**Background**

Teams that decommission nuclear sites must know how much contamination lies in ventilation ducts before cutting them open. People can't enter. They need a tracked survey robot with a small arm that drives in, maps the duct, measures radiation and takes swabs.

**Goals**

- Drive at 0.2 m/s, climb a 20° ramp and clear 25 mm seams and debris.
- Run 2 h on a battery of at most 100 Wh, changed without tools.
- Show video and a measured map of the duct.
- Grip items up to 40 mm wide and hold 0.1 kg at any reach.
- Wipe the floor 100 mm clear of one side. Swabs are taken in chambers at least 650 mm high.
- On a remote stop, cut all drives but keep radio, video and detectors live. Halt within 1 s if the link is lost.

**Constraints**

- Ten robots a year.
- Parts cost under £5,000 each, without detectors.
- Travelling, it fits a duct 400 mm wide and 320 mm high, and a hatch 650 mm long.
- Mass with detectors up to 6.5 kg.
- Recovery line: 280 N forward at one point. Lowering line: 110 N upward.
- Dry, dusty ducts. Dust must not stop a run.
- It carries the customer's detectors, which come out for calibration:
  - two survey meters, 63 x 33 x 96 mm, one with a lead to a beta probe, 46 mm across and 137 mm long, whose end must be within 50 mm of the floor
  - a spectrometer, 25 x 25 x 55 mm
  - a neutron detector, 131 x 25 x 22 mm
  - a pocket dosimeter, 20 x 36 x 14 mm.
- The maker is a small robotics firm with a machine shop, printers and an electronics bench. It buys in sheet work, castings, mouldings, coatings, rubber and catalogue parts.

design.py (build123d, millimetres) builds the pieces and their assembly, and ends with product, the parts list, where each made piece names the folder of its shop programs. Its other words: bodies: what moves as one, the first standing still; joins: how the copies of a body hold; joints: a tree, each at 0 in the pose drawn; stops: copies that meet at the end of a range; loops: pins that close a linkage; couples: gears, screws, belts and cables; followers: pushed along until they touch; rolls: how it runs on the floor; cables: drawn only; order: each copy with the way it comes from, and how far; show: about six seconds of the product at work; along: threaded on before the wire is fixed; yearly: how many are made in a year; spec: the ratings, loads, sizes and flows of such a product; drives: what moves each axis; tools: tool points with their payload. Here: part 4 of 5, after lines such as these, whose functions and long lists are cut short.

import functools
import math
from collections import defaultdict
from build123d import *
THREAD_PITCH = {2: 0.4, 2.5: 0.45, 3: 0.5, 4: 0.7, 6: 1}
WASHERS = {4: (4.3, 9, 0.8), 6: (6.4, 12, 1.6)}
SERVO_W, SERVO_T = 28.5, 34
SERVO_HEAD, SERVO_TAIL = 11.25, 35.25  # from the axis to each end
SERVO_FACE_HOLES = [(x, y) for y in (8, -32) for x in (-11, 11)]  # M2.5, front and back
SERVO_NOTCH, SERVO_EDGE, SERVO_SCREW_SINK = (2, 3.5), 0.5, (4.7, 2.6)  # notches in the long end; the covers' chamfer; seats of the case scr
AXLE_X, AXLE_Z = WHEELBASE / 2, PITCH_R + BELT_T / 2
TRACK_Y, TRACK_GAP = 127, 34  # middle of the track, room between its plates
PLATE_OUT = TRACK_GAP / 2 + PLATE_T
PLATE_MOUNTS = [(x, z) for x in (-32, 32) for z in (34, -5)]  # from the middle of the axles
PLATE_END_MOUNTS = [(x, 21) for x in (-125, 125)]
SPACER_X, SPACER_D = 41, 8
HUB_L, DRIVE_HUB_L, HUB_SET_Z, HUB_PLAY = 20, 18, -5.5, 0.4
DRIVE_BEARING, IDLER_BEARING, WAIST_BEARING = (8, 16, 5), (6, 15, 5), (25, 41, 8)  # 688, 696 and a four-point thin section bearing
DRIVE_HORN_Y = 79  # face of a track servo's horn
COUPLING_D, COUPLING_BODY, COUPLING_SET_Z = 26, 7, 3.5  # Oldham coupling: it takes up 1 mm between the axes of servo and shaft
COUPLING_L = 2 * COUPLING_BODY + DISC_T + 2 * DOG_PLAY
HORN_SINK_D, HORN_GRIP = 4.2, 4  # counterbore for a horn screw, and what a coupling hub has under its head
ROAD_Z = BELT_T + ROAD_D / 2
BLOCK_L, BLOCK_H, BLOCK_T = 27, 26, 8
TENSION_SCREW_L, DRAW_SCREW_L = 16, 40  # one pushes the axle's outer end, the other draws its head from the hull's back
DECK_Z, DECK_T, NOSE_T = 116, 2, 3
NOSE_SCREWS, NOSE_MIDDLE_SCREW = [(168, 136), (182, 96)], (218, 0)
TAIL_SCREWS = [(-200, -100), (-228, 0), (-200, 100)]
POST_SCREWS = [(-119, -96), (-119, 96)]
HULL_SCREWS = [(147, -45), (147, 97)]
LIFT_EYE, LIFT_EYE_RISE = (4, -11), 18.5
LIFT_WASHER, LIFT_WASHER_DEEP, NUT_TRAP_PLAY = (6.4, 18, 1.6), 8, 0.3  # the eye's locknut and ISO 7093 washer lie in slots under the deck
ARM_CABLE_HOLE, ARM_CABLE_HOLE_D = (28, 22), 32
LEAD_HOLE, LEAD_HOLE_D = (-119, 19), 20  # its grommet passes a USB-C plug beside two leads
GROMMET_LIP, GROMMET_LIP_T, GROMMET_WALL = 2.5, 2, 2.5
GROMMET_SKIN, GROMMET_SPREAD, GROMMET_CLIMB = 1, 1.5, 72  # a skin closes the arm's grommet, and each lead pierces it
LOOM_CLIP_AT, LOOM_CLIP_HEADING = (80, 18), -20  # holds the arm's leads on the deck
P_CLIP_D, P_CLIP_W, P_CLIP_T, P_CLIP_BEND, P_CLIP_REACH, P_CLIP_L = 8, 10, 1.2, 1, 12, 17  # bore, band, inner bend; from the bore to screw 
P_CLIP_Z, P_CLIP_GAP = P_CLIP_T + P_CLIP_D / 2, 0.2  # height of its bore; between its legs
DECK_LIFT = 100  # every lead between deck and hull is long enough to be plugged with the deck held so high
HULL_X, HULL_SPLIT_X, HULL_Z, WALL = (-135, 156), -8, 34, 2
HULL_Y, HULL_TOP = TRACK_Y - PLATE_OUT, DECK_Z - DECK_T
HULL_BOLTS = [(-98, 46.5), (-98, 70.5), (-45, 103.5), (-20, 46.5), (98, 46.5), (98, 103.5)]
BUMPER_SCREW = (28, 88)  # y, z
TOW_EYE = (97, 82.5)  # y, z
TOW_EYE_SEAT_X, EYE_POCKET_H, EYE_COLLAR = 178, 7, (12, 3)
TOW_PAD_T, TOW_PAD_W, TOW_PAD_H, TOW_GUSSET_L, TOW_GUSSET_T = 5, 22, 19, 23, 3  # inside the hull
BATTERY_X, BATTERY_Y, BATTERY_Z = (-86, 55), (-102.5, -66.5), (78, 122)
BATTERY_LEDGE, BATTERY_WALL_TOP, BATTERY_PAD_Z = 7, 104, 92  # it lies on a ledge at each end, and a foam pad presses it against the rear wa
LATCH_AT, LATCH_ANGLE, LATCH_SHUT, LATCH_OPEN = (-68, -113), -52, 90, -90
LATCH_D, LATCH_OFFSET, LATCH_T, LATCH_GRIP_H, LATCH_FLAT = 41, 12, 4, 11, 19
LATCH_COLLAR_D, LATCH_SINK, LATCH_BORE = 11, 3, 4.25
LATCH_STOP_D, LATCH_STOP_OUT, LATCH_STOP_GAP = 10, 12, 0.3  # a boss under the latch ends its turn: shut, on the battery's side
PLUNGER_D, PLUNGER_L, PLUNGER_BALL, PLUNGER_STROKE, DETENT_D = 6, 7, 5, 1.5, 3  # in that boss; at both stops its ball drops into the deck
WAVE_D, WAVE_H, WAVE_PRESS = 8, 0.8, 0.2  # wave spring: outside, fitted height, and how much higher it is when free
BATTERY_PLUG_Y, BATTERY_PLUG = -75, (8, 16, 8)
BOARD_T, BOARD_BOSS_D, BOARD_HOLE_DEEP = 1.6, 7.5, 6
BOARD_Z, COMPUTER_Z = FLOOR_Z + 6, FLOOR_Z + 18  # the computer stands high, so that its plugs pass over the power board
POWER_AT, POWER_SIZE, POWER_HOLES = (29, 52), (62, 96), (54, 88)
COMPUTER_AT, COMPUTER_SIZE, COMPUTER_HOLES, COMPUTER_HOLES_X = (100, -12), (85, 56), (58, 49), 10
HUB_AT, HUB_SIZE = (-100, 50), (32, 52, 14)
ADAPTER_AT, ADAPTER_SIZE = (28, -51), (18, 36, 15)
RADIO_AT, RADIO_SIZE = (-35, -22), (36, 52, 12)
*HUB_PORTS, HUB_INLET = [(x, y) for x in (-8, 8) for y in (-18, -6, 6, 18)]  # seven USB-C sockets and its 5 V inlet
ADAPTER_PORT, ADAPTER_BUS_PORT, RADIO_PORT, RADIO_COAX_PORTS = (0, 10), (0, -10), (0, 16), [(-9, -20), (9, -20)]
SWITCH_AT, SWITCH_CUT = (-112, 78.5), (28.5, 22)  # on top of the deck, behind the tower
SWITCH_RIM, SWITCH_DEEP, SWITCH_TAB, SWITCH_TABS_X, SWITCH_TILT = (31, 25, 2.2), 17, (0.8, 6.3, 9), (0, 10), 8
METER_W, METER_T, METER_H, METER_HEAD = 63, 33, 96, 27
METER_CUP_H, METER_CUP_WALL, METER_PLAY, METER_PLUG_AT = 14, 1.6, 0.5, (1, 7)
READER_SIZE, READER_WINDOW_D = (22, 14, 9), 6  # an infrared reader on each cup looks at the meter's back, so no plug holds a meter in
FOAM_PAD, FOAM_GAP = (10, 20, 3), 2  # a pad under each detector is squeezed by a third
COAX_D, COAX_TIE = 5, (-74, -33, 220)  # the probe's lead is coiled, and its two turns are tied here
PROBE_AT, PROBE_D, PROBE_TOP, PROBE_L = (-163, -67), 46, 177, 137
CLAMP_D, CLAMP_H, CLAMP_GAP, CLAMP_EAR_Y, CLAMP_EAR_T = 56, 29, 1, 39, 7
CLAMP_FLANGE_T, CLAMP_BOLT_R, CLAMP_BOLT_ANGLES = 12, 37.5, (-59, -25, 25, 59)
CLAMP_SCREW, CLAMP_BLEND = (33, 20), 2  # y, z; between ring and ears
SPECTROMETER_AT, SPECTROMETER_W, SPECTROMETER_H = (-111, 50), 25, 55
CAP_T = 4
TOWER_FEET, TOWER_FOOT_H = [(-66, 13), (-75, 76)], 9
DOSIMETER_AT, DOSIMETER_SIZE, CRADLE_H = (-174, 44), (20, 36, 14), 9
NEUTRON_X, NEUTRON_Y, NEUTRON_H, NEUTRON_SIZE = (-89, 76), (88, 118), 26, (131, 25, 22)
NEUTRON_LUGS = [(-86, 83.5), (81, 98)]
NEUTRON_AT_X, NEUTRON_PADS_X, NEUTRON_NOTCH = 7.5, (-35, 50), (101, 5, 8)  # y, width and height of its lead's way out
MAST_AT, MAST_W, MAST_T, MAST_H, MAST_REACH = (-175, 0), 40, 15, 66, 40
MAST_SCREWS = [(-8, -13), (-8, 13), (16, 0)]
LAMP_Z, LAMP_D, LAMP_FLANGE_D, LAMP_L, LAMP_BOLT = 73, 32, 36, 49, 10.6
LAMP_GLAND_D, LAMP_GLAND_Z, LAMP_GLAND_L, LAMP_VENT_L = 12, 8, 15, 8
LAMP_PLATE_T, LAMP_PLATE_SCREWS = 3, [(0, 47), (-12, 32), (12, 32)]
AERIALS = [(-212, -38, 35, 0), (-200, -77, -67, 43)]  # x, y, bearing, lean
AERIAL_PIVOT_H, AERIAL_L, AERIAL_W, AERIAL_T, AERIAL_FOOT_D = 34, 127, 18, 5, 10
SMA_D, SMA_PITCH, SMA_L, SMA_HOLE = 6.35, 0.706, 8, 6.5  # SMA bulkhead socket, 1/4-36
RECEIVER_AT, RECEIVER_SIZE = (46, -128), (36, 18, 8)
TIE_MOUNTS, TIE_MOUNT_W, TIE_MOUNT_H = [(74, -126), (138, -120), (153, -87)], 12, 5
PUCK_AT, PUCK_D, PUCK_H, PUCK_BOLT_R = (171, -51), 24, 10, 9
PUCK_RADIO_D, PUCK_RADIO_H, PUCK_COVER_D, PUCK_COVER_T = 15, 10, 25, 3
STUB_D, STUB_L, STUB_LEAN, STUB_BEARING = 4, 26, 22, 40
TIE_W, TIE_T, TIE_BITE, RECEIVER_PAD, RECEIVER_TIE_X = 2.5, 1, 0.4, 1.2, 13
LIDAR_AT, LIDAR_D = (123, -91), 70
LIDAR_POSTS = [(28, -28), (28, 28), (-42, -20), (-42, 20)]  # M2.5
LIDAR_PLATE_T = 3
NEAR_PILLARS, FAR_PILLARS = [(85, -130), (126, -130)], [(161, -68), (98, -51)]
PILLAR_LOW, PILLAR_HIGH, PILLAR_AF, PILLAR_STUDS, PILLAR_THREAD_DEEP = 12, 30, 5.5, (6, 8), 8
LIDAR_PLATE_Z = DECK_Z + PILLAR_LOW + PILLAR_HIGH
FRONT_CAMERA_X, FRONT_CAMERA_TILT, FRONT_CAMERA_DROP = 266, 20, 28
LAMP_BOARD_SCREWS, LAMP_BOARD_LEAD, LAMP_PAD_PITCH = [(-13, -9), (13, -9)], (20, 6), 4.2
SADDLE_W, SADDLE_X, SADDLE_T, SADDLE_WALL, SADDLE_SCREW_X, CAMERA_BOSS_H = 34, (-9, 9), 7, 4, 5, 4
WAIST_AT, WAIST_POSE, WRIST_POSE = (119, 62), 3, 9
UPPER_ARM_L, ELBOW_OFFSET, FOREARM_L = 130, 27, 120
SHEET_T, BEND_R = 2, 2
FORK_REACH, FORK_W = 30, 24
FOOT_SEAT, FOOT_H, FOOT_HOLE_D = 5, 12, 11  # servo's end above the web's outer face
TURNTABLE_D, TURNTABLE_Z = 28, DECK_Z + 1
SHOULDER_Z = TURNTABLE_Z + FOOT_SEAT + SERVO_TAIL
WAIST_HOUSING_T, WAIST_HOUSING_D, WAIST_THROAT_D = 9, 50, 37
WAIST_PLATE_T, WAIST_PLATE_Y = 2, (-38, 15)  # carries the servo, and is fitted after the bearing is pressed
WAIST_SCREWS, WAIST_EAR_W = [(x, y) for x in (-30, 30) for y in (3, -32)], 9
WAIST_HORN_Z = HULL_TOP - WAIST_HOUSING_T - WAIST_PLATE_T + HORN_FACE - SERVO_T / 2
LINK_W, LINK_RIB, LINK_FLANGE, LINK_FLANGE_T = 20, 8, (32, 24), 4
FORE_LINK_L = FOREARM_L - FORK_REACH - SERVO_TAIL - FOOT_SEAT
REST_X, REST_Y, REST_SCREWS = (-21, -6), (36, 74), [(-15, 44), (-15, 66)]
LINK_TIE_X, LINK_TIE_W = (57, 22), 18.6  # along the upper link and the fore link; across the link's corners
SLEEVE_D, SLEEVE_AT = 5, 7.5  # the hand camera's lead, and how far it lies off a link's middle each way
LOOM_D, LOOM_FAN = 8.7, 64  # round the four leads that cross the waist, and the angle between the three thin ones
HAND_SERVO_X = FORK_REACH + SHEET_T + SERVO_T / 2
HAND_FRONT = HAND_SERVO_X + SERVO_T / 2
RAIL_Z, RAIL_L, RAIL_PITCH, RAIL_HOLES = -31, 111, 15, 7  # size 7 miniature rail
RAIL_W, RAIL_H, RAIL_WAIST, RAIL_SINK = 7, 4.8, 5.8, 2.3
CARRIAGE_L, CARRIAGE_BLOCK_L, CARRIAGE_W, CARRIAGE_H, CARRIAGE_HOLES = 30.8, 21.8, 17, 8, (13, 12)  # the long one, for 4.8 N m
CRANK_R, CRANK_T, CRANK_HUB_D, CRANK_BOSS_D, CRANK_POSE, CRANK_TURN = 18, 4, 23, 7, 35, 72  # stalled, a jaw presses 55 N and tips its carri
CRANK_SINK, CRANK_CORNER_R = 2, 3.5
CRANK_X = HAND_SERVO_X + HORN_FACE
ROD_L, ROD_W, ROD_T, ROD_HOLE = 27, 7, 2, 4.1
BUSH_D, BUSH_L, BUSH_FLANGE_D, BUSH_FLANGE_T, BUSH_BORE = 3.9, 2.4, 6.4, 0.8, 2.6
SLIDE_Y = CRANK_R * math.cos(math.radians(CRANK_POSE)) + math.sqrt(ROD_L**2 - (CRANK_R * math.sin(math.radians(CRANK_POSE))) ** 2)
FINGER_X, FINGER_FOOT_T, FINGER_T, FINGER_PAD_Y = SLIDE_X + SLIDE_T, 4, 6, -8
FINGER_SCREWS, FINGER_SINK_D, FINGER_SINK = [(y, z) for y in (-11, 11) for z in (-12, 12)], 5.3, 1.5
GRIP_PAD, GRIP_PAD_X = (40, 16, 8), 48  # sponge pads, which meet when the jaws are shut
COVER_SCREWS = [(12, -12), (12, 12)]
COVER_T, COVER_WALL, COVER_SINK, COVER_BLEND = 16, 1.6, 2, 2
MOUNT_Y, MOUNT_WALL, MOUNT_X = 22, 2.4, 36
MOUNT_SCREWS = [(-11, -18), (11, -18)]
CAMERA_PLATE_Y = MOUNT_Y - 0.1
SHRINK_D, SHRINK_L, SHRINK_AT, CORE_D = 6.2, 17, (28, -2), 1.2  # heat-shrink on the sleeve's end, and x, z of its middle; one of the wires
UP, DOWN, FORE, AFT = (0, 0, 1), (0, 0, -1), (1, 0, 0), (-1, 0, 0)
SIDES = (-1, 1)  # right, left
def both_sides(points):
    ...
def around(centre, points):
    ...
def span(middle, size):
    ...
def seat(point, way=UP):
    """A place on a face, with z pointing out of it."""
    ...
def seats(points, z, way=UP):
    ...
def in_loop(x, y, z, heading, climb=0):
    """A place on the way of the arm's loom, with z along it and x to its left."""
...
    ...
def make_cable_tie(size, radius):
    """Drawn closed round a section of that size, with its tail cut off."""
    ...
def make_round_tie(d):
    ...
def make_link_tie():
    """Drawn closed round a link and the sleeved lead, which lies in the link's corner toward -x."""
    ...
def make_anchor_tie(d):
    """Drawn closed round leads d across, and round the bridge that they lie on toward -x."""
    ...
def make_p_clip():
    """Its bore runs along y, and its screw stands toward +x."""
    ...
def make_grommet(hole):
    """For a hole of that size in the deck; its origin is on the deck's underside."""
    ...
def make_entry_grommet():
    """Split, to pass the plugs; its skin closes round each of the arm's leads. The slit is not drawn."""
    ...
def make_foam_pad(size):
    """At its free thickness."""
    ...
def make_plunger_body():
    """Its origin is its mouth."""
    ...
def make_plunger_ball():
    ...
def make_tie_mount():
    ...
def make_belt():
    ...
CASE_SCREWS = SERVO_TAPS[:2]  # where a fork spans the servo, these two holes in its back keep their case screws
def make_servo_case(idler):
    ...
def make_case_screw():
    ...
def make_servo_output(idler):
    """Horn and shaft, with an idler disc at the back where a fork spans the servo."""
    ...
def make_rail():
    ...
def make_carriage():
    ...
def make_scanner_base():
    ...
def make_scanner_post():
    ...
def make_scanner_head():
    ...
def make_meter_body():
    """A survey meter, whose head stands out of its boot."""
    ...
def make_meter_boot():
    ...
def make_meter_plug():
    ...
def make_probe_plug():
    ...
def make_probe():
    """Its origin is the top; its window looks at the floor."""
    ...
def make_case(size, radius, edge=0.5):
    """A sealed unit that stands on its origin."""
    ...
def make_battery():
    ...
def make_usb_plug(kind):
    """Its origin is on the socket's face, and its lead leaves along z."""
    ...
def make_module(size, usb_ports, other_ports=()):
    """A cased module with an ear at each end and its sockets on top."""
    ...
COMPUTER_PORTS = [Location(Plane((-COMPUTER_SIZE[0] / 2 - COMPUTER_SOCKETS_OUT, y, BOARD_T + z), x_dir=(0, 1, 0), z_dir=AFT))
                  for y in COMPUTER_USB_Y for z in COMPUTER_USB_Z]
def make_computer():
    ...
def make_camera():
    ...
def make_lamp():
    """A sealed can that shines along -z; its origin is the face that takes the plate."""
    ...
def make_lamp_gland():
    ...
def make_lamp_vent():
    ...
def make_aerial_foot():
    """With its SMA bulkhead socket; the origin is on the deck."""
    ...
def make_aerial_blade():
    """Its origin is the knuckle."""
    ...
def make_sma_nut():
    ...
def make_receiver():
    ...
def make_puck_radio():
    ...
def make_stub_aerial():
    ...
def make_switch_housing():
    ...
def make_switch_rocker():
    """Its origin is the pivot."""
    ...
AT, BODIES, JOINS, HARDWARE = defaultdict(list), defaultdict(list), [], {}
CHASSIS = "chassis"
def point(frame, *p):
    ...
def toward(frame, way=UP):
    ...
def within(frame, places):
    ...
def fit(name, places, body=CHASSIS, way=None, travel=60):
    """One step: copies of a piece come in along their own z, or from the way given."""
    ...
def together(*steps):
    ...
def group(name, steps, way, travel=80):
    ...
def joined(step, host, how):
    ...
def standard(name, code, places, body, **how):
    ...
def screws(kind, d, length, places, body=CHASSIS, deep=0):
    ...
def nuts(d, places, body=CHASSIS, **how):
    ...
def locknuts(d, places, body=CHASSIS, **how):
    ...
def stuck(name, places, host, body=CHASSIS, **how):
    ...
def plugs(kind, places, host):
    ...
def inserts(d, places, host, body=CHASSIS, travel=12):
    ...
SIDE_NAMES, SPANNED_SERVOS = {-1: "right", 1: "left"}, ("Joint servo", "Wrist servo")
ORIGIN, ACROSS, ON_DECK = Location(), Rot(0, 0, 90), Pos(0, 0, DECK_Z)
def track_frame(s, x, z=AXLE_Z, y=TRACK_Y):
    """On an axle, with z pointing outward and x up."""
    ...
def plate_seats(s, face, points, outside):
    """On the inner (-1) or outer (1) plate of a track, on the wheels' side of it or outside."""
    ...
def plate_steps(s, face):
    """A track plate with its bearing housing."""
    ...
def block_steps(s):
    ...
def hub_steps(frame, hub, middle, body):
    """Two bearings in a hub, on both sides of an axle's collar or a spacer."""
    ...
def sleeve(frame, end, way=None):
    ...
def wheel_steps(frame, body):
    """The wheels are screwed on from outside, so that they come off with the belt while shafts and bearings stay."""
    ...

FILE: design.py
def washer_and_locknut(place):
    return [standard("Washer M6", "ISO7089 M6", place, CHASSIS, travel=15), locknuts(6, place * Pos(0, 0, WASHERS[6][2]))]


def set_screw(frame, flat, z, body):
    return screws("Set", 4, 6, [frame * seat((flat + 6, 0, z), FORE)], body)


def servo(name, frame, case_body, output_body, way, turn=0, travel=60):
    parts = [fit(f"{name} case", frame, case_body, way, travel), fit(f"{name} output", frame * Rot(0, 0, turn), output_body)]
    if name in SPANNED_SERVOS:
        parts.append(fit(f"{name} screw", [frame * place * Pos(0, 0, -SERVO_SCREW_SINK[1]) for place in CASE_SCREWS], case_body))
    return together(*parts)


def track_servo_steps(s):
    body, horn = f"{SIDE_NAMES[s]} sprocket", track_frame(s, AXLE_X, y=DRIVE_HORN_Y)
    frame = Location(Plane((AXLE_X, s * DRIVE_SERVO_Y, AXLE_Z), x_dir=(0, 0, s), z_dir=(0, s, 0)))
    unit = [servo("Drive servo", frame, CHASSIS, body, UP), fit("Coupling hub", horn, body),
            screws("Cap", 2, 6, within(horn, horn_holes(HORN_GRIP)), body, deep=COUPLING_BODY)]
    return [
        *group(f"{SIDE_NAMES[s]} drive", unit, UP, 90), screws("Cap", 2.5, 8, seats([(x, s * y) for x, y in DRIVE_SERVO_SCREWS], HULL_Z, DOWN)),
        fit("Coupling disc", horn * Pos(0, 0, COUPLING_L / 2), body),
    ]

def track_steps(s):
    side, out, inward = SIDE_NAMES[s], (0, s, 0), (0, -s, 0)
    sprocket, idler, road = track_frame(s, AXLE_X), track_frame(s, -AXLE_X), track_frame(s, 0, ROAD_Z)
    bars, driven = [(-SPACER_X, 0), (SPACER_X, 0), (0, ROAD_Z - AXLE_Z)], f"{side} sprocket"
    coupling, flange_in = track_frame(s, AXLE_X, y=DRIVE_HORN_Y + COUPLING_L), Rot(180, 0, 0)
    return [
        *group(f"{side} inner plate", [
            *plate_steps(s, -1), fit("Plate spacer", [track_frame(s, x) for x, _ in bars[:2]]),
            *group(f"{side} road wheel", [*hub_steps(road, fit("Road wheel", road, f"{side} road wheel"), "Road axle", f"{side} road wheel"),
                                          *[sleeve(road, end) for end in SIDES]], out),
            screws("Cap", 3, 8, plate_seats(s, -1, bars, True)),
            *group(driven, [fit("Drive shaft", sprocket, driven), fit("Drive hub", sprocket * flange_in, driven, out),
                            set_screw(sprocket, SHAFT_FLATS[0][0], -HUB_SET_Z, driven)], out),
            fit("Coupling hub", coupling * flange_in * Rot(0, 0, -90), driven), set_screw(coupling, SHAFT_FLATS[1][0], -COUPLING_SET_Z, driven),
            fit("Idler axle", idler, way=inward, travel=80), sleeve(idler, -1, out),
            *group(f"{side} idler", hub_steps(idler, fit("Idler hub", idler * flange_in, f"{side} idler"), "Bearing spacer", f"{side} idler"), out),
            sleeve(idler, 1),
        ], out),
        screws("Button", 3, 6, plate_seats(s, -1, PLATE_MOUNTS + PLATE_END_MOUNTS, False)), screws("Cap", 3, DRAW_SCREW_L, [DRAW_SCREWS[s]]),
        *wheel_steps(sprocket, driven), *wheel_steps(idler, f"{side} idler"),
        {"put": fit("Track belt", Location((0, s * TRACK_Y, AXLE_Z), (90, 0, 0)))["put"], "in_place": "wound"},
        *group(f"{side} outer plate", plate_steps(s, 1) + block_steps(s), out), screws("Cap", 3, 8, plate_seats(s, 1, bars, True)),
        # Tension screw and draw screw, both outside, set the belt; then the locknut is tightened to 3 N m
        *washer_and_locknut(idler * Pos(0, 0, PLATE_OUT + BLOCK_T)),
    ]


def tub_steps(name, xs, top_screws, bosses):
    tub = fit(name, ACROSS)
    return [tub, *[inserts(3, side_seats(side_mounts(xs), s), tub) for s in SIDES], inserts(3, seats(top_screws, HULL_TOP), tub),
            inserts(2.5, bosses, tub, travel=80)]


def bumper_steps(s):
    name = f"{SIDE_NAMES[s].capitalize()} bumper"
    bumper, (y, z), (eye_y, eye_z) = fit(name, ORIGIN), BUMPER_SCREW, TOW_EYE
    return [
        *group(name.lower(), [bumper, inserts(3, seats([(x, s * y) for x, y in NOSE_SCREWS], HULL_TOP), bumper),
                              inserts(3, [seat((HULL_X[1], s * y, z), AFT)], bumper)], FORE),
        screws("Cap", 3, 8, [seat((HULL_X[1] - WALL, s * y, z), AFT)]),
        fit("Tow eye", Location(Plane((TOW_EYE_SEAT_X, s * eye_y, eye_z), x_dir=UP, z_dir=FORE))),
        *[{"put": step["put"], "path": [[-34, 0, 0], [0, 0, 50]]}
          for step in washer_and_locknut(seat((HULL_X[1] - WALL - TOW_PAD_T, s * eye_y, eye_z), AFT))],
    ]


COMPUTER, HUB, RADIO = Pos(*COMPUTER_AT, COMPUTER_Z), Pos(*HUB_AT, BOARD_Z), Pos(*RADIO_AT, BOARD_Z)
POWER, ADAPTER = Pos(*POWER_AT, BOARD_Z), Pos(*ADAPTER_AT, BOARD_Z) * Rot(0, 0, 90)
COMPUTER_PLUGS, HUB_PLUGS = within(COMPUTER, COMPUTER_PORTS), within(HUB, seats(HUB_PORTS, HUB_SIZE[2]))
ADAPTER_PLUG, RADIO_PLUG = ADAPTER * Pos(*ADAPTER_PORT, ADAPTER_SIZE[2]), RADIO * Pos(*RADIO_PORT, RADIO_SIZE[2])


def hull_steps():
    return [
        *tub_steps("Front hull", (HULL_SPLIT_X, HULL_X[1]), HULL_SCREWS, FRONT_BOSSES),
        fit("Large washer", LIFT_SEAT, way=FORE, travel=25), locknuts(6, LIFT_NUT, way=FORE, travel=25),
        *group("rear hull", tub_steps("Rear hull", (HULL_X[0], HULL_SPLIT_X), POST_SCREWS, REAR_BOSSES), AFT),
        {"put": screws("Cap", 3, 10, [seat((HULL_SPLIT_X + WALL, y, z), FORE) for y, z in HULL_BOLTS])["put"], "path": [[35, 0, 0], [0, 0, 80]]},
        locknuts(3, [seat((HULL_SPLIT_X - WALL, y, z), AFT) for y, z in HULL_BOLTS]),
        stuck("Foam pad", [meter * Pos(0, 0, -METER_H - FOAM_GAP) for meter in (BETA_METER, DOSE_METER)], "Rear hull-1", travel=100),
        stuck("Foam pad", Location(Plane((BATTERY_X[1] + FOAM_GAP, sum(BATTERY_Y) / 2, BATTERY_PAD_Z), x_dir=UP, z_dir=AFT)), "Front hull-1", travel=15),
        stuck("Infrared reader", [meter * READER for meter in (BETA_METER, DOSE_METER)], "Rear hull-1", way=UP, travel=80),
        *[step for s in SIDES for step in bumper_steps(s) + track_servo_steps(s) + track_steps(s)],
        *[fit(name, place, travel=90) for name, place in (("Power board", POWER), ("USB hub", HUB), ("Bus adapter", ADAPTER), ("Radio", RADIO))],
        screws("Pan", 2.5, 6, seats(POWER_SCREWS + HUB_SCREWS + ADAPTER_SCREWS + RADIO_SCREWS, BOARD_Z + BOARD_T), deep=70),
        fit("Computer", COMPUTER, travel=90), screws("Pan", 2.5, 6, seats(COMPUTER_SCREWS, COMPUTER_Z + BOARD_T), deep=55),
        # All leads are plugged while the deck is held above the hull; those of the arm and the spectrometer are laid through their grommets first
        *[{"put": plugs("A", place, "Computer-1")["put"], "path": [[-13, 0, 0], [0, math.copysign(22, place.position.Y), 0], [0, 0, 70]]}
          for place in COMPUTER_PLUGS],
        plugs("C", HUB_PLUGS, "USB hub-1"), plugs("C", ADAPTER_PLUG, "Bus adapter-1"), plugs("C", RADIO_PLUG, "Radio-1"),
    ]


def under_deck(points):
    return seats(points, HULL_TOP, DOWN)


def bolted_down(points, high, length):
    return [screws("Pan", 3, length, seats(points, DECK_Z + high)), locknuts(3, under_deck(points))]


def screwed_from_below(name, frame, points, more=lambda piece: []):
    """A printed piece with inserts in its foot."""
    piece = fit(name, frame)
    return [*group(name.lower(), [piece, inserts(3, seats(points, DECK_Z, DOWN), piece), *more(piece)], UP), screws("Pan", 3, 8, under_deck(points))]


TURRET, WAIST_BASE = Pos(*WAIST_AT) * Rot(0, 0, WAIST_POSE), Pos(*WAIST_AT, HULL_TOP - WAIST_HOUSING_T)


def waist_steps():
    """Both fits are pressed on the bench, each on its own ring, so that no force crosses the balls. The servo comes last, and its pilot centres it."""
    ring, plate = Pos(*WAIST_AT, HULL_TOP - WAIST_BEARING[2]), WAIST_BASE * Pos(0, 0, -WAIST_PLATE_T)
    housing, outer, inner = fit("Waist housing", WAIST_BASE), fit("Waist bearing outer", ring), fit("Waist bearing inner", ring, "turret")
    # The journal is gauged to its own bearing and wetted with retaining compound. The inner ring lies on a tube while the turntable is pressed in
    # with 0.9 kN; a wider tube then presses the outer ring into the housing
    spindle = [together(joined(outer, housing, "press"), inner), joined(fit("Turntable", TURRET * Pos(0, 0, WAIST_HORN_Z), "turret"), inner, "press")]
    motor = [
        fit("Waist plate", plate), servo("Drive servo", plate * Pos(0, 0, -SERVO_T / 2), CHASSIS, "turret", DOWN, WAIST_POSE),
        screws("Countersunk", 2.5, 5, within(plate, seats(SERVO_FACE_HOLES[:2], WAIST_PLATE_T))),
        screws("Button", 2.5, 5, within(plate, seats(SERVO_FACE_HOLES[2:], WAIST_PLATE_T))),
    ]
    return [
        *group("waist", [housing, *group("waist spindle", spindle, UP, 30)], DOWN), screws("Pan", 3, 20, seats(around(WAIST_AT, WAIST_SCREWS), DECK_Z)),
        *group("waist drive", motor, DOWN), locknuts(3, within(plate, seats(WAIST_SCREWS, 0, DOWN))),
    ]


def loom_clip_steps():
    washer = Pos(*LOOM_CLIP_SCREW, DECK_Z + 2 * P_CLIP_T + P_CLIP_GAP)
    return [
        fit("Loom clip", ON_DECK * Pos(*LOOM_CLIP_AT) * Rot(0, 0, LOOM_CLIP_HEADING - 90)), standard("Washer M4", "ISO7089 M4", washer, CHASSIS),
        screws("Button", 4, 12, [washer * Pos(0, 0, WASHERS[4][2])]), locknuts(4, under_deck([LOOM_CLIP_SCREW])),
    ]


MAST, PROBE = ON_DECK * Pos(*MAST_AT), ON_DECK * Pos(*PROBE_AT)
LAMP = MAST * Location(Plane((0, 0, LAMP_Z), x_dir=(0, 1, 0), z_dir=FORE))
LIDAR = Pos(*LIDAR_AT, LIDAR_PLATE_Z + LIDAR_PLATE_T)
PUCK = Pos(*PUCK_AT, DECK_Z + PUCK_H)
RECEIVER, SWITCH = ON_DECK * Pos(*RECEIVER_AT), ON_DECK * Pos(*SWITCH_AT)
SWITCH_PIVOT = SWITCH * Pos(0, 0, SWITCH_RIM[2] / 2)


def lamp_steps(mast):
    lamp = [together(fit("Rear lamp", LAMP), fit("Rear lamp gland", LAMP * Pos(0, -LAMP_GLAND_Z)), fit("Rear lamp vent", LAMP * Pos(0, LAMP_GLAND_Z))),
            fit("Lamp plate", LAMP), screws("Pan", 3, 8, within(LAMP, seats(LAMP_BOLTS, LAMP_PLATE_T)))]
    return [inserts(3, within(MAST, lamp_plate_seats(0)), mast), *group("rear lamp", lamp, UP),
            screws("Pan", 3, 8, within(MAST, lamp_plate_seats(LAMP_PLATE_T)))]


def probe_steps():
    clamp = [  # a split housing: two screws draw the strap over a gap, and squeeze the probe
        fit("Probe strap", PROBE), together(fit("Beta probe", Pos(*PROBE_AT, PROBE_TOP), way=FORE),
                                            fit("Beta probe plug", Pos(*PROBE_AT, PROBE_TOP))),
        joined(fit("Probe clamp", PROBE, way=FORE), "Beta probe-1", "clamp"),
        screws("Cap", 3, 20, within(PROBE, clamp_screws(CLAMP_GAP / 2 + CLAMP_EAR_T))),
        locknuts(3, [PROBE * seat((-CLAMP_GAP / 2 - CLAMP_EAR_T, s * CLAMP_SCREW[0], CLAMP_SCREW[1]), AFT) for s in SIDES]),
    ]
    return [*group("probe", clamp, UP, 120), *bolted_down(around(PROBE_AT, CLAMP_BOLTS), CLAMP_FLANGE_T, 20)]


def scanner_steps():
    feet, top, stud_up = NEAR_PILLARS + FAR_PILLARS, LIDAR_PLATE_Z + LIDAR_PLATE_T, Rot(180, 0, 0)
    unit = [
        fit("Scanner plate", Pos(0, 0, LIDAR_PLATE_Z)),
        fit("Long stud pillar", [Pos(x, y, LIDAR_PLATE_Z) * stud_up for x, y in NEAR_PILLARS]), locknuts(3, seats(NEAR_PILLARS, top)),
        fit("Long pillar", [Pos(x, y, LIDAR_PLATE_Z) * stud_up for x, y in FAR_PILLARS]), screws("Pan", 3, 8, seats(FAR_PILLARS, top)),
        fit("Short pillar", [Pos(x, y, DECK_Z + PILLAR_LOW) * stud_up for x, y in feet]),
        together(fit("Scanner base", LIDAR), fit("Scanner head", LIDAR, "scanner head"), fit("Scanner post", [LIDAR * Pos(*p) for p in LIDAR_POSTS])),
        screws("Pan", 2.5, 8, seats(around(LIDAR_AT, LIDAR_POSTS), LIDAR_PLATE_Z, DOWN)),
    ]
    return [*group("scanner", unit, UP), screws("Pan", 3, 8, under_deck(feet))]


def puck_steps(base):
    return [
        inserts(2, within(PUCK, seats(PUCK_BOLTS, 0)), base), fit("Backup radio", PUCK), fit("Puck cover", PUCK * Pos(0, 0, PUCK_RADIO_H)),
        screws("Pan", 2, 16, within(PUCK, seats(PUCK_BOLTS, PUCK_RADIO_H + PUCK_COVER_T))),
        fit("Stub aerial", PUCK * Pos(0, 0, PUCK_RADIO_H + PUCK_COVER_T) * Rot(0, 0, STUB_BEARING)),
    ]


def aerial_steps(x, y, heading, lean):
    foot = ON_DECK * Pos(x, y) * Rot(0, 0, heading)
    return [together(fit("Aerial foot", foot), fit("Aerial blade", foot * Pos(0, 0, AERIAL_PIVOT_H) * Rot(0, lean, 0))),
            fit("SMA nut", under_deck([(x, y)]), travel=12)]


def ahead(frame, x, z):
    """Looks along the frame's x, with y up."""
    return frame * Location(Plane((x, 0, z), x_dir=(0, 1, 0), z_dir=FORE))


FRONT_CAMERA, LAMP_BOARD = (ahead(LENS_FRAME, x, -FRONT_CAMERA_DROP) for x in (-SADDLE_WALL - BOARD_T, 0))


def nose_steps():
    top = DECK_Z + NOSE_T
    saddle, back = fit("Camera saddle", Pos(FRONT_CAMERA_X, 0, top)), toward(LENS_FRAME, AFT)
    camera_seats = within(FRONT_CAMERA, seats(CAMERA_SCREWS, 0, DOWN))
    lamp_seats = [LENS_FRAME * seat((0, y, z), FORE) for y, z in LAMP_BOARD_SCREWS]
    unit = [
        saddle, inserts(2, lamp_seats, saddle), inserts(2, [p * Pos(0, 0, -BOARD_T) for p in camera_seats], saddle),
        fit("Camera", FRONT_CAMERA, way=back), screws("Pan", 2, 5, camera_seats),
    ]
    return [
        fit("Nose plate", ON_DECK), *bolted_down([NOSE_MIDDLE_SCREW], NOSE_T, 10), *group("front camera", unit, DOWN),
        screws("Cap", 3, 10, seats([SADDLE_SCREW], DECK_Z - SADDLE_T, DOWN)),
        fit("Lamp board", LAMP_BOARD, way=toward(LENS_FRAME), travel=80), screws("Pan", 2, 5, [p * Pos(0, 0, BOARD_T) for p in lamp_seats]),
    ]


def deck_steps():
    deck, tail, tower = fit("Deck", Pos(0, 0, HULL_TOP)), fit("Rear bumper", ACROSS), fit("Detector tower", ON_DECK)
    receiver = stuck("Reset receiver", RECEIVER, deck)
    tie = fit("Receiver tie", RECEIVER * Location(Plane((RECEIVER_TIE_X, 0, RECEIVER_PAD + RECEIVER_SIZE[2] / 2), x_dir=(0, -1, 0), z_dir=FORE)))
    loose_deck = [
        deck, *waist_steps(), joined(fit("Large grommet", Pos(*ARM_CABLE_HOLE, HULL_TOP)), deck, "snap"), *loom_clip_steps(),
        joined(fit("Small grommet", Pos(*LEAD_HOLE, HULL_TOP)), deck, "snap"),
        together(joined(fit("Switch housing", SWITCH), deck, "snap"), fit("Switch rocker", SWITCH_PIVOT * Rot(0, SWITCH_TILT, 0), "rocker")),
        screws("Button", 4, 25, under_deck([LATCH_AT])), nuts(4, seats([LATCH_AT], DECK_Z), travel=25),
        screws("Cap", 3, 5, seats([LATCH_PIN], DECK_Z)), nuts(3, under_deck([LATCH_PIN])),
        stuck("Foam pad", seats([SPECTROMETER_AT, *[(x, sum(NEUTRON_Y) / 2) for x in NEUTRON_PADS_X]], DECK_Z), deck),
        *group("rear bumper", [tail, inserts(3, seats(TAIL_SCREWS, HULL_TOP), tail)], DOWN), screws("Pan", 3, 8, seats(TAIL_SCREWS, DECK_Z)),
        *group("tower", [tower, *[inserts(3, seats(places, DECK_Z + high), tower) for _, places, high in CAPS.values()]], UP),
        *bolted_down(TOWER_FEET, TOWER_FOOT_H, 16),
        fit("Neutron detector", ON_DECK * Pos(NEUTRON_AT_X, sum(NEUTRON_Y) / 2, FOAM_GAP)), fit("Neutron cover", ON_DECK),
        *bolted_down(NEUTRON_LUGS, TOWER_FOOT_H, 16),
        *probe_steps(),
        *screwed_from_below("Lamp mast", MAST, around(MAST_AT, MAST_SCREWS), lamp_steps),
        *screwed_from_below("Dosimeter cradle", ON_DECK * Pos(*DOSIMETER_AT), around(DOSIMETER_AT, CRADLE_SCREWS)),
        *screwed_from_below("Arm rest", ON_DECK, REST_SCREWS),
        *screwed_from_below("Puck base", ON_DECK * Pos(*PUCK_AT), [PUCK_AT], puck_steps),
        *[step for aerial in AERIALS for step in aerial_steps(*aerial)],
        receiver, {"put": joined(tie, receiver, "tie")["put"], "in_place": "tied"}, stuck("Tie mount", seats(TIE_MOUNTS, DECK_Z), deck),
        *nose_steps(), *scanner_steps(),
    ]
    # The lift eye is screwed through the trapped locknut, which carries the robot; the upper one is then run down on the deck
    lift_eye = [fit("Lift eye", ON_DECK * Pos(*LIFT_EYE, LIFT_EYE_RISE)), locknuts(6, seats([LIFT_EYE], DECK_Z), way=DOWN, travel=45)]
    return [
        *group("deck", loose_deck, UP, DECK_LIFT),
        screws("Pan", 3, 10, seats(both_sides(NOSE_SCREWS), DECK_Z + NOSE_T)), screws("Pan", 3, 8, seats(HULL_SCREWS, DECK_Z)),
        nuts(3, seats(POST_SCREWS, DECK_Z)), screws("Cap", 3, 12, seats(POST_SCREWS, DECK_Z + 5)), *group("lift eye", lift_eye, UP),
    ]


COIL_TIE = Location(Plane(COAX_TIE, x_dir=UP, z_dir=FORE)) * Rot(0, 12, 0)


def detector_steps():
    caps = [[fit(f"{name.capitalize()} cap", ON_DECK * Pos(0, 0, high)), screws("Countersunk", 3, 10, seats(places, DECK_Z + high + CAP_T))]
            for name, (_, places, high) in CAPS.items()]
    return [
        together(fit("Beta meter", BETA_METER, travel=130), fit("Beta meter boot", BETA_METER),
                 fit("Beta meter plug", BETA_METER * Pos(*METER_PLUG_AT))),
        together(fit("Dose meter", DOSE_METER, travel=130), fit("Dose meter boot", DOSE_METER)),
        fit("Spectrometer", ON_DECK * Pos(*SPECTROMETER_AT, FOAM_GAP), travel=80), *[step for cap in caps for step in cap],
        {"put": fit("Coil tie", COIL_TIE)["put"], "in_place": "tied"},
        joined(fit("Dosimeter", ON_DECK * Pos(*DOSIMETER_AT, WALL)), "Dosimeter cradle-1", "snap"),
    ]


LATCH = Pos(*LATCH_AT, LATCH_Z) * Rot(0, 0, LATCH_ANGLE)
BALL = LATCH * PLUNGER * Pos(0, 0, LATCH_STOP_GAP - PLUNGER_BALL / 2)


def battery_steps():
    washer = Pos(*LATCH_AT, LATCH_Z + LATCH_RISE + LATCH_GRIP_H - LATCH_SINK)
    latch = fit("Battery latch", LATCH, "latch")
    plunger = together(joined(fit("Plunger body", LATCH * PLUNGER, "latch", travel=15), latch, "glue"), fit("Plunger ball", BALL, "detent ball"))
    return [
        together(fit("Battery", ORIGIN),
                 fit("Battery plug", Pos(BATTERY_X[0] - BATTERY_PLUG[0] / 2, BATTERY_PLUG_Y, BATTERY_Z[1] - BATTERY_PLUG[2]))),
        standard("Washer M4", "ISO7089 M4", Pos(*LATCH_AT, LATCH_Z - WASHERS[4][2]), CHASSIS), *group("latch", [latch, plunger], UP, 40),
        standard("Washer M4", "ISO7089 M4", washer, "latch"),
        fit("Wave spring", washer * Pos(0, 0, WASHERS[4][2]), travel=15), locknuts(4, washer * Pos(0, 0, WASHERS[4][2] + WAVE_H)),
    ]


SHOULDER = TURRET * Pos(0, 0, SHOULDER_Z)
ELBOW = SHOULDER * Pos(-UPPER_ARM_L, 0, ELBOW_OFFSET)
WRIST = ELBOW * Pos(FOREARM_L, 0, 0)
HAND = WRIST * Rot(0, WRIST_POSE, 0)
UPPER_LINK, FORE_LINK = SHOULDER * Pos(-FORK_REACH, 0, 0) * Rot(0, 0, 180), ELBOW * Pos(FORK_REACH, 0, 0)
UPPER_TIE, FORE_TIE = (link * Pos(x, 0, 0) for link, x in zip((UPPER_LINK, FORE_LINK), LINK_TIE_X))
STANDING = Location(Plane((0, 0, 0), x_dir=AFT, z_dir=(0, 1, 0)))  # a servo with its long end down and its horn to the left
CRANK, HAND_CAMERA = ahead(HAND, CRANK_X, 0) * Rot(0, 0, CRANK_POSE), ahead(HAND * HAND_LENS_FRAME, 0, 0)

# The loop is set 155 long from clip to anchor: it rolls round the turret, and takes 130 of that at the waist's far limit
LOOM_ENTRY = in_loop(*ARM_CABLE_HOLE, DECK_Z + GROMMET_LIP_T - GROMMET_SKIN / 2, 0, GROMMET_CLIMB)
LOOM_CLIP = in_loop(*LOOM_CLIP_AT, DECK_Z + P_CLIP_Z, LOOM_CLIP_HEADING)
LOOM_ARCH = [in_loop(36, 22, 128.5, 0, 36), in_loop(47, 22, 132, 0), in_loop(62, 22, 126.5, -4, -33), LOOM_CLIP * Pos(0, 0, -4), LOOM_CLIP * Pos(0, 0, 4)]
LOOM_LOOP = [in_loop(104, -2, 121.5, -47), in_loop(131, -14, 121.5, 5), in_loop(146, -7, 121.5, 45), in_loop(152, 8, 121.5, 92)]
LOOM_RISE, LOOM_TIES = [in_loop(138, 28, 121, 158), in_loop(123, 31, 127, 177, 46)], LOOM_LOOP[::3]


def cheek_screws(frame, body):
    return [screws("Cap", 2, 4, within(frame, fork_screws(s)), body) for s in SIDES]


def footed_servo(name, foot, case_body, output_body, turn=0):
    frame = foot * Pos(0, 0, FOOT_SEAT + SERVO_TAIL) * STANDING
    return [servo(name, frame, case_body, output_body, toward(foot), turn),
            *[screws("Button", 2.5, 5, within(foot, foot_screws(s)), case_body) for s in SIDES]]


def flange_bolts(link, x, way, body):
    """Through a bracket's web and the link's flange at x, with the nuts on the link's side."""
    backs = within(link, web_seats(x - way[0] * LINK_FLANGE_T, Vector(way) * -1))
    return [*[locknuts(2.5, backs[k::2], body, way=toward(link, (0, s, 0)), travel=30) for k, s in enumerate(SIDES)],
            screws("Button", 2.5, 10, within(link, web_seats(x + way[0] * SHEET_T, way)), body)]


def link_tie(place, left, host, body):
    tie = fit("Link tie", place * Location(Plane((0, 0, 0), x_dir=(0, left, 1), z_dir=FORE)), body)
    return {"put": joined(tie, host, "tie")["put"], "in_place": "tied"}


def arm_steps():
    foot, upper_fork = TURRET * Pos(0, 0, TURNTABLE_Z), SHOULDER * Rot(0, 180, 0)
    wrist_foot = FORE_LINK * Pos(FORE_LINK_L, 0, 0) * Rot(0, 90, 0)
    turret = [
        fit("Foot bracket", foot, "turret"), screws("Cap", 2, 16, within(foot, horn_holes(SHEET_T)), "turret"),
        *footed_servo("Joint servo", foot, "turret", "upper arm"),
        fit("Loom anchor", TURRET, "turret", toward(TURRET, AFT)), screws("Cap", 2.5, 8, within(TURRET, ANCHOR_SCREWS), "turret"),
    ]
    upper_arm = [
        fit("Upper link", UPPER_LINK, "upper arm"), fit("Fork", upper_fork, "upper arm", toward(UPPER_LINK, AFT)),
        *flange_bolts(UPPER_LINK, 0, AFT, "upper arm"),
        servo("Joint servo", ELBOW * STANDING, "upper arm", "forearm", UP),
        *[screws("Button", 2.5, 6, within(UPPER_LINK, cup_screws(s)), "upper arm") for s in SIDES],
    ]
    forearm = [
        fit("Fore link", FORE_LINK, "forearm"), fit("Fork", ELBOW, "forearm", toward(ELBOW, AFT)), *flange_bolts(FORE_LINK, 0, AFT, "forearm"),
        fit("Foot bracket", wrist_foot, "forearm"), *flange_bolts(FORE_LINK, FORE_LINK_L, FORE, "forearm"),
        *footed_servo("Wrist servo", wrist_foot, "forearm", "hand", WRIST_POSE),
    ]
    return [
        *turret,
        {"group": "upper arm", "steps": upper_arm}, {"put": ["@upper arm"], "path": [toward(SHOULDER, (-16, 0, 0)), [0, 0, 90]]},
        *cheek_screws(upper_fork, "upper arm"),
        {"group": "forearm", "steps": forearm}, {"put": ["@forearm"], "path": [toward(ELBOW, (16, 0, 0)), [0, 0, 90]]},
        *cheek_screws(ELBOW, "forearm"),
        {"group": "hand", "steps": hand_steps()}, {"put": ["@hand"], "path": [toward(WRIST, (16, 0, 0)), [0, 0, 90]]}, *cheek_screws(HAND, "hand"),
        link_tie(UPPER_TIE, -1, "Upper link-1", "upper arm"), link_tie(FORE_TIE, 1, "Fore link-1", "forearm"),
        fit("Heat shrink", HAND * SLEEVE_ANCHOR, "hand", toward(HAND, (0, -1, 0)), 20),
        *[{"put": joined(fit(name, place, body), host, "tie")["put"], "in_place": "tied"} for name, place, body, host in (
            ("Sleeve tie", HAND * SLEEVE_ANCHOR, "hand", "Camera mount-1"), ("Anchor tie", TURRET * LOOM_ANCHOR, "turret", "Loom anchor-1"))],
        {"put": fit("Loom tie", [place * Rot(0, 0, 90) for place in LOOM_TIES])["put"], "in_place": "tied"},
    ]


def crank_pin(s):
    return CRANK * Pos(s * CRANK_R, 0, CRANK_T)


def slide_pin(s):
    return HAND * seat((SLIDE_PIN_X, s * SLIDE_Y, 0), AFT)


def pivot_steps(place, body):
    return [fit("Rod bush", place, body, travel=10), screws("Button", 2.5, 6, [place * Pos(0, 0, BUSH_L + BUSH_FLANGE_T)], body)]

def jaw_steps(s):
    side, front = SIDE_NAMES[s], toward(HAND, FORE)
    body, slide_at, finger_at = f"{side} jaw", HAND * Pos(0, s * SLIDE_Y, 0), HAND * Pos(FINGER_X, s * SLIDE_Y, 0) * Rot(90 - 90 * s, 0, 0)
    rod_start = crank_pin(s) * Pos(0, 0, (BUSH_L - ROD_T) / 2)
    along = Vector(point(HAND, 0, s * SLIDE_Y, 0)) - Vector(point(crank_pin(s), 0, 0, -CRANK_X - CRANK_T))
    slide, finger = fit("Slide", slide_at, body), fit("Finger", finger_at, body, front)
    unit = [
        slide, inserts(2.5, [slide_pin(s)], slide, body), inserts(2.5, within(finger_at, finger_seats(0)), slide, body),
        fit("Gripper rod", Location(Plane(rod_start.position, x_dir=along, z_dir=front)), f"{side} rod", toward(HAND, AFT)),
        *pivot_steps(slide_pin(s), body),
    ]
    return [
        *group(f"{side} slide", unit, front), screws("Cap", 2, 6, within(slide_at, carriage_seats(SLIDE_SCREW_X)), body),
        *pivot_steps(crank_pin(s), "crank"),
        finger, screws("Button", 2.5, 6, within(finger_at, finger_seats(FINGER_FOOT_T - FINGER_SINK)), body),
        fit("Finger cover", finger_at, body, toward(HAND, (0, s, 0))),
        screws("Cap", 2.5, 25, within(finger_at, cover_seats(COVER_Y - COVER_SINK, 1)), body),
        locknuts(2.5, [finger_at * Location(Plane((x, FINGER_PAD_Y, z), x_dir=FORE, z_dir=(0, -1, 0))) for x, z in COVER_SCREWS], body),
        stuck("Grip pad", finger_at * Location(Plane((GRIP_PAD_X, FINGER_PAD_Y, 0), x_dir=FORE, z_dir=(0, -1, 0))), finger, body, travel=15),
    ]


def hand_steps():
    front, rail = toward(HAND, FORE), ahead(HAND, HAND_FRONT, RAIL_Z)
    servo_at = HAND * Location(Plane((HAND_SERVO_X, 0, 0), x_dir=(0, -1, 0), z_dir=FORE))
    frame, mount, plate = (fit(name, HAND, "hand", toward(HAND, DOWN)) for name in ("Gripper frame", "Camera mount", "Camera plate"))
    camera = [
        plate, inserts(2, within(HAND, hand_camera_seats(0)), plate, "hand"),
        *[inserts(2, [place], plate, "hand") for place in within(HAND, camera_plate_seats(CAMERA_PLATE_Y))],
        fit("Camera", HAND_CAMERA, "hand"), screws("Pan", 2, 5, within(HAND, hand_camera_seats(BOARD_T)), "hand"),
    ]
    to_middle = {f"Carriage-{k + 1}": toward(HAND, (0, s * (CARRIAGE_L / 2 + 0.2 - SLIDE_Y), 0)) for k, s in enumerate(SIDES)}
    rail_screws = within(HAND, rail_seats(HAND_FRONT + RAIL_H - RAIL_SINK))
    webs = within(HAND, web_seats(FORK_REACH - SHEET_T, AFT))
    return [
        fit("Hand plate", HAND, "hand"), fit("Fork", HAND, "hand", toward(HAND, AFT)),
        screws("Countersunk", 2.5, 8, within(HAND, web_seats(FORK_REACH + SHEET_T, FORE)[2:]), "hand"), locknuts(2.5, webs[2:], "hand"),
        servo("Gripper servo", servo_at, "hand", "crank", front, CRANK_POSE), screws("Button", 2.5, 6, webs[:2], "hand"),
        screws("Button", 2.5, 5, [HAND * seat((FORK_REACH, y, z), AFT) for y, z in HAND_SERVO_SCREWS[2:]], "hand"),
        *group("camera mount", [mount, inserts(2.5, [HAND * seat((FORK_REACH + SHEET_T, y, z), AFT) for y, z in MOUNT_SCREWS], mount, "hand")], front),
        screws("Button", 2.5, 6, [HAND * seat((FORK_REACH, y, z), AFT) for y, z in MOUNT_SCREWS], "hand"),
        *group("gripper frame", [frame, inserts(2, within(HAND, rail_seats(HAND_FRONT)), frame, "hand")], front),
        *[screws("Button", 2.5, 5, within(HAND, saddle_screws(s)), "hand") for s in SIDES],
        together(fit("Rail", rail, "hand"), *[fit("Carriage", rail * Pos(s * SLIDE_Y, 0), f"{SIDE_NAMES[s]} jaw") for s in SIDES]),
        screws("Cap", 2, 6, rail_screws[1:-1], "hand"), {**screws("Cap", 2, 6, [rail_screws[0], rail_screws[-1]], "hand"), "aside": to_middle},
        fit("Crank", CRANK, "crank"), screws("Cap", 2, 4, within(CRANK, horn_holes(CRANK_T - CRANK_SINK)), "crank"),
        *jaw_steps(-1), *jaw_steps(1),
        *group("hand camera", camera, toward(HAND, DOWN), 45),
        *[screws("Pan", 2, 5, [place], "hand") for place in within(HAND, camera_plate_seats(MOUNT_Y + MOUNT_WALL))],
    ]


ORDER = hull_steps() + deck_steps() + arm_steps() + detector_steps() + battery_steps()


def copies(name, piece):
    return [place * piece for place in AT[name]]


if __name__ == "__main__":
    assembly = Compound(children=[
        *copies("Front hull", make_front_hull()),  # Front hull
        *copies("Rear hull", make_rear_hull()),  # Rear hull
        *copies("Foam pad", make_foam_pad(FOAM_PAD)),  # Foam pad
        *copies("Infrared reader", make_case(READER_SIZE, 2)),  # Infrared reader
        *copies("Right bumper", make_right_bumper()),  # Right bumper
        *copies("Tow eye", make_tow_eye()),  # Tow eye
        *copies("Drive servo case", make_servo_case(False)),  # Drive servo case
        *copies("Drive servo output", make_servo_output(False)),  # Drive servo output
        *copies("Coupling hub", make_coupling_hub()),  # Coupling hub
        *copies("Coupling disc", make_coupling_disc()),  # Coupling disc
        *copies("Inner plate", make_inner_plate()),  # Inner plate
        *copies("Bearing housing", make_bearing_housing()),  # Bearing housing
        *copies("Axle block", make_axle_block()),  # Axle block
        *copies("Plate spacer", make_plate_spacer()),  # Plate spacer
        *copies("Road wheel", make_road_wheel()),  # Road wheel
        *copies("Road axle", make_road_axle()),  # Road axle
        *copies("Axle sleeve", make_axle_sleeve()),  # Axle sleeve
        *copies("Drive shaft", make_drive_shaft()),  # Drive shaft
        *copies("Drive hub", make_drive_hub()),  # Drive hub
        *copies("Idler hub", make_idler_hub()),  # Idler hub
        *copies("Idler axle", make_idler_axle()),  # Idler axle
        *copies("Bearing spacer", make_bearing_spacer()),  # Bearing spacer
        *copies("Track wheel", make_track_wheel()),  # Track wheel
        *copies("Track belt", make_belt()),  # Track belt
        *copies("Outer plate", make_outer_plate()),  # Outer plate
        *copies("Left bumper", make_left_bumper()),  # Left bumper
        *copies("Power board", make_power_board()),  # Power board
        *copies("Computer", make_computer()),  # Computer
        *copies("USB hub", make_module(HUB_SIZE, HUB_PORTS, [HUB_INLET])),  # USB hub
        *copies("Bus adapter", make_module(ADAPTER_SIZE, [ADAPTER_PORT], [ADAPTER_BUS_PORT])),  # Bus adapter
        *copies("Radio", make_module(RADIO_SIZE, [RADIO_PORT], RADIO_COAX_PORTS)),  # Radio
        *copies("USB-A plug", make_usb_plug("A")),  # USB-A plug
        *copies("USB-C plug", make_usb_plug("C")),  # USB-C plug
        *copies("Switch housing", make_switch_housing()),  # Switch housing
        *copies("Switch rocker", make_switch_rocker()),  # Switch rocker
        *copies("Deck", make_deck()),  # Deck
        *copies("Rear bumper", make_rear_bumper()),  # Rear bumper
        *copies("Detector tower", make_detector_tower()),  # Detector tower
        *copies("Reset receiver", make_receiver()),  # Reset receiver
        *copies("Receiver tie", make_cable_tie(RECEIVER_SIZE[1:], 3)),  # Receiver tie
        *copies("Waist housing", make_waist_housing()),  # Waist housing
        *copies("Waist plate", make_waist_plate()),  # Waist plate
        *copies("Large grommet", make_entry_grommet()),  # Large grommet
        *copies("Loom clip", make_p_clip()),  # Loom clip
        *copies("Loom anchor", make_loom_anchor()),  # Loom anchor
        *copies("Anchor tie", make_anchor_tie(LOOM_D - TIE_BITE)),  # Anchor tie
        *copies("Loom tie", make_round_tie(LOOM_D - TIE_BITE)),  # Loom tie
        *copies("Heat shrink", make_ring(SLEEVE_D, SHRINK_D, span(0, SHRINK_L))),  # Heat shrink
        *copies("Sleeve tie", make_anchor_tie(SHRINK_D)),  # Sleeve tie
        *copies("Small grommet", make_grommet(LEAD_HOLE_D)),  # Small grommet
        *copies("Neutron detector", make_case(NEUTRON_SIZE, 2)),  # Neutron detector
        *copies("Neutron cover", make_neutron_cover()),  # Neutron cover
        *copies("Probe strap", make_probe_strap()),  # Probe strap
        *copies("Beta probe", make_probe()),  # Beta probe
        *copies("Beta probe plug", make_probe_plug()),  # Beta probe plug
        *copies("Probe clamp", make_probe_clamp()),  # Probe clamp
        *copies("Lamp mast", make_lamp_mast()),  # Lamp mast
        *copies("Rear lamp", make_lamp()),  # Rear lamp
        *copies("Rear lamp gland", make_lamp_gland()),  # Rear lamp gland
        *copies("Rear lamp vent", make_lamp_vent()),  # Rear lamp vent
        *copies("Lamp plate", make_lamp_plate()),  # Lamp plate
        *copies("Dosimeter cradle", make_dosimeter_cradle()),  # Dosimeter cradle
        *copies("Arm rest", make_arm_rest()),  # Arm rest
        *copies("Puck base", make_puck_base()),  # Puck base
        *copies("Backup radio", make_puck_radio()),  # Backup radio
        *copies("Puck cover", make_puck_cover()),  # Puck cover
        *copies("Stub aerial", make_stub_aerial()),  # Stub aerial
        *copies("Aerial foot", make_aerial_foot()),  # Aerial foot
        *copies("Aerial blade", make_aerial_blade()),  # Aerial blade
        *copies("SMA nut", make_sma_nut()),  # SMA nut
        *copies("Tie mount", make_tie_mount()),  # Tie mount
        *copies("Camera saddle", make_camera_saddle()),  # Camera saddle
        *copies("Camera", make_camera()),  # Camera
        *copies("Nose plate", make_nose_plate()),  # Nose plate
        *copies("Lamp board", make_lamp_board()),  # Lamp board
        *copies("Scanner plate", make_scanner_plate()),  # Scanner plate
        *copies("Long stud pillar", make_pillar(PILLAR_HIGH, PILLAR_STUDS[1])),  # Long stud pillar
        *copies("Long pillar", make_pillar(PILLAR_HIGH, 0)),  # Long pillar
        *copies("Short pillar", make_pillar(PILLAR_LOW, PILLAR_STUDS[0])),  # Short pillar
        *copies("Scanner base", make_scanner_base()),  # Scanner base
        *copies("Scanner head", make_scanner_head()),  # Scanner head
        *copies("Scanner post", make_scanner_post()),  # Scanner post
        *copies("Lift eye", make_bent_eye()),  # Lift eye
        *copies("Turntable", make_turntable()),  # Turntable
        *copies("Foot bracket", make_foot_bracket()),  # Foot bracket
        *copies("Joint servo case", make_servo_case(True)),  # Joint servo case
        *copies("Joint servo output", make_servo_output(True)),  # Joint servo output
        *copies("Joint servo screw", make_case_screw()),  # Joint servo screw
        *copies("Upper link", make_upper_link()),  # Upper link
        *copies("Fork", make_fork()),  # Fork
        *copies("Fore link", make_fore_link()),  # Fore link
        *copies("Wrist servo case", make_servo_case(True)),  # Wrist servo case
        *copies("Wrist servo output", make_servo_output(True)),  # Wrist servo output
        *copies("Wrist servo screw", make_case_screw()),  # Wrist servo screw
        *copies("Gripper frame", make_gripper_frame()),  # Gripper frame
        *copies("Camera mount", make_camera_mount()),  # Camera mount
        *copies("Camera plate", make_camera_plate()),  # Camera plate
        *copies("Hand plate", make_hand_plate()),  # Hand plate
        *copies("Gripper servo case", make_servo_case(False)),  # Gripper servo case
        *copies("Gripper servo output", make_servo_output(False)),  # Gripper servo output
        *copies("Rail", make_rail()),  # Rail
        *copies("Carriage", make_carriage()),  # Carriage
        *copies("Crank", make_crank()),  # Crank
        *copies("Slide", make_slide()),  # Slide
        *copies("Gripper rod", make_gripper_rod()),  # Gripper rod
        *copies("Rod bush", make_rod_bush()),  # Rod bush
        *copies("Finger", make_finger()),  # Finger
        *copies("Finger cover", make_finger_cover()),  # Finger cover
        *copies("Grip pad", make_foam_pad(GRIP_PAD)),  # Grip pad
        *copies("Link tie", make_link_tie()),  # Link tie
        *copies("Beta cap", make_beta_cap()),  # Beta cap
        *copies("Dose cap", make_dose_cap()),  # Dose cap
        *copies("Spectrometer cap", make_spectrometer_cap()),  # Spectrometer cap
        *copies("Beta meter", make_meter_body()),  # Beta meter
        *copies("Beta meter boot", make_meter_boot()),  # Beta meter boot
        *copies("Beta meter plug", make_meter_plug()),  # Beta meter plug
        *copies("Dose meter", make_meter_body()),  # Dose meter
        *copies("Dose meter boot", make_meter_boot()),  # Dose meter boot
        *copies("Spectrometer", make_case((SPECTROMETER_W, SPECTROMETER_W, SPECTROMETER_H), 1)),  # Spectrometer
        *copies("Coil tie", make_cable_tie((2 * COAX_D - TIE_BITE, COAX_D - TIE_BITE), COAX_D / 2 - TIE_BITE)),  # Coil tie
        *copies("Dosimeter", make_case(DOSIMETER_SIZE, 1, 0.1)),  # Dosimeter
        *copies("Battery", make_battery()),  # Battery
        *copies("Battery plug", make_case(BATTERY_PLUG, 1)),  # Battery plug
        *copies("Battery latch", make_battery_latch()),  # Battery latch
        *copies("Plunger body", make_plunger_body()),  # Plunger body
        *copies("Plunger ball", make_plunger_ball()),  # Plunger ball
        *copies("Wave spring", make_wave_spring()),  # Wave spring
        *copies("Waist bearing inner", make_inner_ring(WAIST_BEARING)),  # Waist bearing inner
        *copies("Waist bearing outer", make_outer_ring(WAIST_BEARING)),  # Waist bearing outer
        *copies("Bearing 688 inner", make_inner_ring(DRIVE_BEARING)),  # Bearing 688 inner
        *copies("Bearing 688 outer", make_outer_ring(DRIVE_BEARING)),  # Bearing 688 outer
        *copies("Bearing 696 inner", make_inner_ring(IDLER_BEARING)),  # Bearing 696 inner
        *copies("Bearing 696 outer", make_outer_ring(IDLER_BEARING)),  # Bearing 696 outer
        *copies("Button screw M2.5x10", make_screw("Button", 2.5, 10)),  # Button screw M2.5x10
        *copies("Button screw M2.5x5", make_screw("Button", 2.5, 5)),  # Button screw M2.5x5
        *copies("Button screw M2.5x6", make_screw("Button", 2.5, 6)),  # Button screw M2.5x6
        *copies("Button screw M3x6", make_screw("Button", 3, 6)),  # Button screw M3x6
        *copies("Button screw M3x8", make_screw("Button", 3, 8)),  # Button screw M3x8
        *copies("Button screw M4x12", make_screw("Button", 4, 12)),  # Button screw M4x12
        *copies("Button screw M4x25", make_screw("Button", 4, 25)),  # Button screw M4x25
        *copies("Cap screw M2.5x25", make_screw("Cap", 2.5, 25)),  # Cap screw M2.5x25
        *copies("Cap screw M2.5x8", make_screw("Cap", 2.5, 8)),  # Cap screw M2.5x8
        *copies("Cap screw M2x16", make_screw("Cap", 2, 16)),  # Cap screw M2x16
        *copies("Cap screw M2x4", make_screw("Cap", 2, 4)),  # Cap screw M2x4
        *copies("Cap screw M2x6", make_screw("Cap", 2, 6)),  # Cap screw M2x6
        *copies("Cap screw M3x10", make_screw("Cap", 3, 10)),  # Cap screw M3x10
        *copies("Cap screw M3x12", make_screw("Cap", 3, 12)),  # Cap screw M3x12
        *copies("Cap screw M3x16", make_screw("Cap", 3, 16)),  # Cap screw M3x16
        *copies("Cap screw M3x20", make_screw("Cap", 3, 20)),  # Cap screw M3x20
        *copies("Cap screw M3x40", make_screw("Cap", 3, 40)),  # Cap screw M3x40
        *copies("Cap screw M3x5", make_screw("Cap", 3, 5)),  # Cap screw M3x5
        *copies("Cap screw M3x8", make_screw("Cap", 3, 8)),  # Cap screw M3x8
        *copies("Countersunk screw M2.5x5", make_screw("Countersunk", 2.5, 5)),  # Countersunk screw M2.5x5
        *copies("Countersunk screw M2.5x8", make_screw("Countersunk", 2.5, 8)),  # Countersunk screw M2.5x8
        *copies("Countersunk screw M3x10", make_screw("Countersunk", 3, 10)),  # Countersunk screw M3x10
        *copies("Insert M2", make_insert(2)),  # Insert M2
        *copies("Insert M2.5", make_insert(2.5)),  # Insert M2.5
        *copies("Insert M3", make_insert(3)),  # Insert M3
        *copies("Locknut M2.5", make_nut(2.5, True)),  # Locknut M2.5
        *copies("Locknut M3", make_nut(3, True)),  # Locknut M3
        *copies("Locknut M4", make_nut(4, True)),  # Locknut M4
        *copies("Locknut M6", make_nut(6, True)),  # Locknut M6
        *copies("Nut M3", make_nut(3)),  # Nut M3
        *copies("Nut M4", make_nut(4)),  # Nut M4
        *copies("Pan screw M2.5x6", make_screw("Pan", 2.5, 6)),  # Pan screw M2.5x6
        *copies("Pan screw M2.5x8", make_screw("Pan", 2.5, 8)),  # Pan screw M2.5x8
        *copies("Pan screw M2x16", make_screw("Pan", 2, 16)),  # Pan screw M2x16
        *copies("Pan screw M2x5", make_screw("Pan", 2, 5)),  # Pan screw M2x5
        *copies("Pan screw M3x10", make_screw("Pan", 3, 10)),  # Pan screw M3x10
        *copies("Pan screw M3x16", make_screw("Pan", 3, 16)),  # Pan screw M3x16
        *copies("Pan screw M3x20", make_screw("Pan", 3, 20)),  # Pan screw M3x20
        *copies("Pan screw M3x8", make_screw("Pan", 3, 8)),  # Pan screw M3x8
        *copies("Set screw M4x6", make_screw("Set", 4, 6)),  # Set screw M4x6
        *copies("Washer M4", make_washer(4)),  # Washer M4
        *copies("Washer M6", make_washer(6)),  # Washer M6
        *copies("Large washer", make_ring(*LIFT_WASHER[:2], (0, LIFT_WASHER[2]))),  # Large washer
    ])


def made(name, material, finish):
    return {name: {"folder": name.lower().replace(" ", "_"), "material": material, "finish": finish}}


def all_made(names, material, finish):
    return {key: entry for name in names for key, entry in made(name, material, finish).items()}


def tapped(places, d, deep, male=False):
    return [{"male": male, "d": d, "pitch": THREAD_PITCH.get(d, SMA_PITCH), "from": point(p, 0, 0, 0), "to": point(p, 0, 0, -deep)} for p in places]
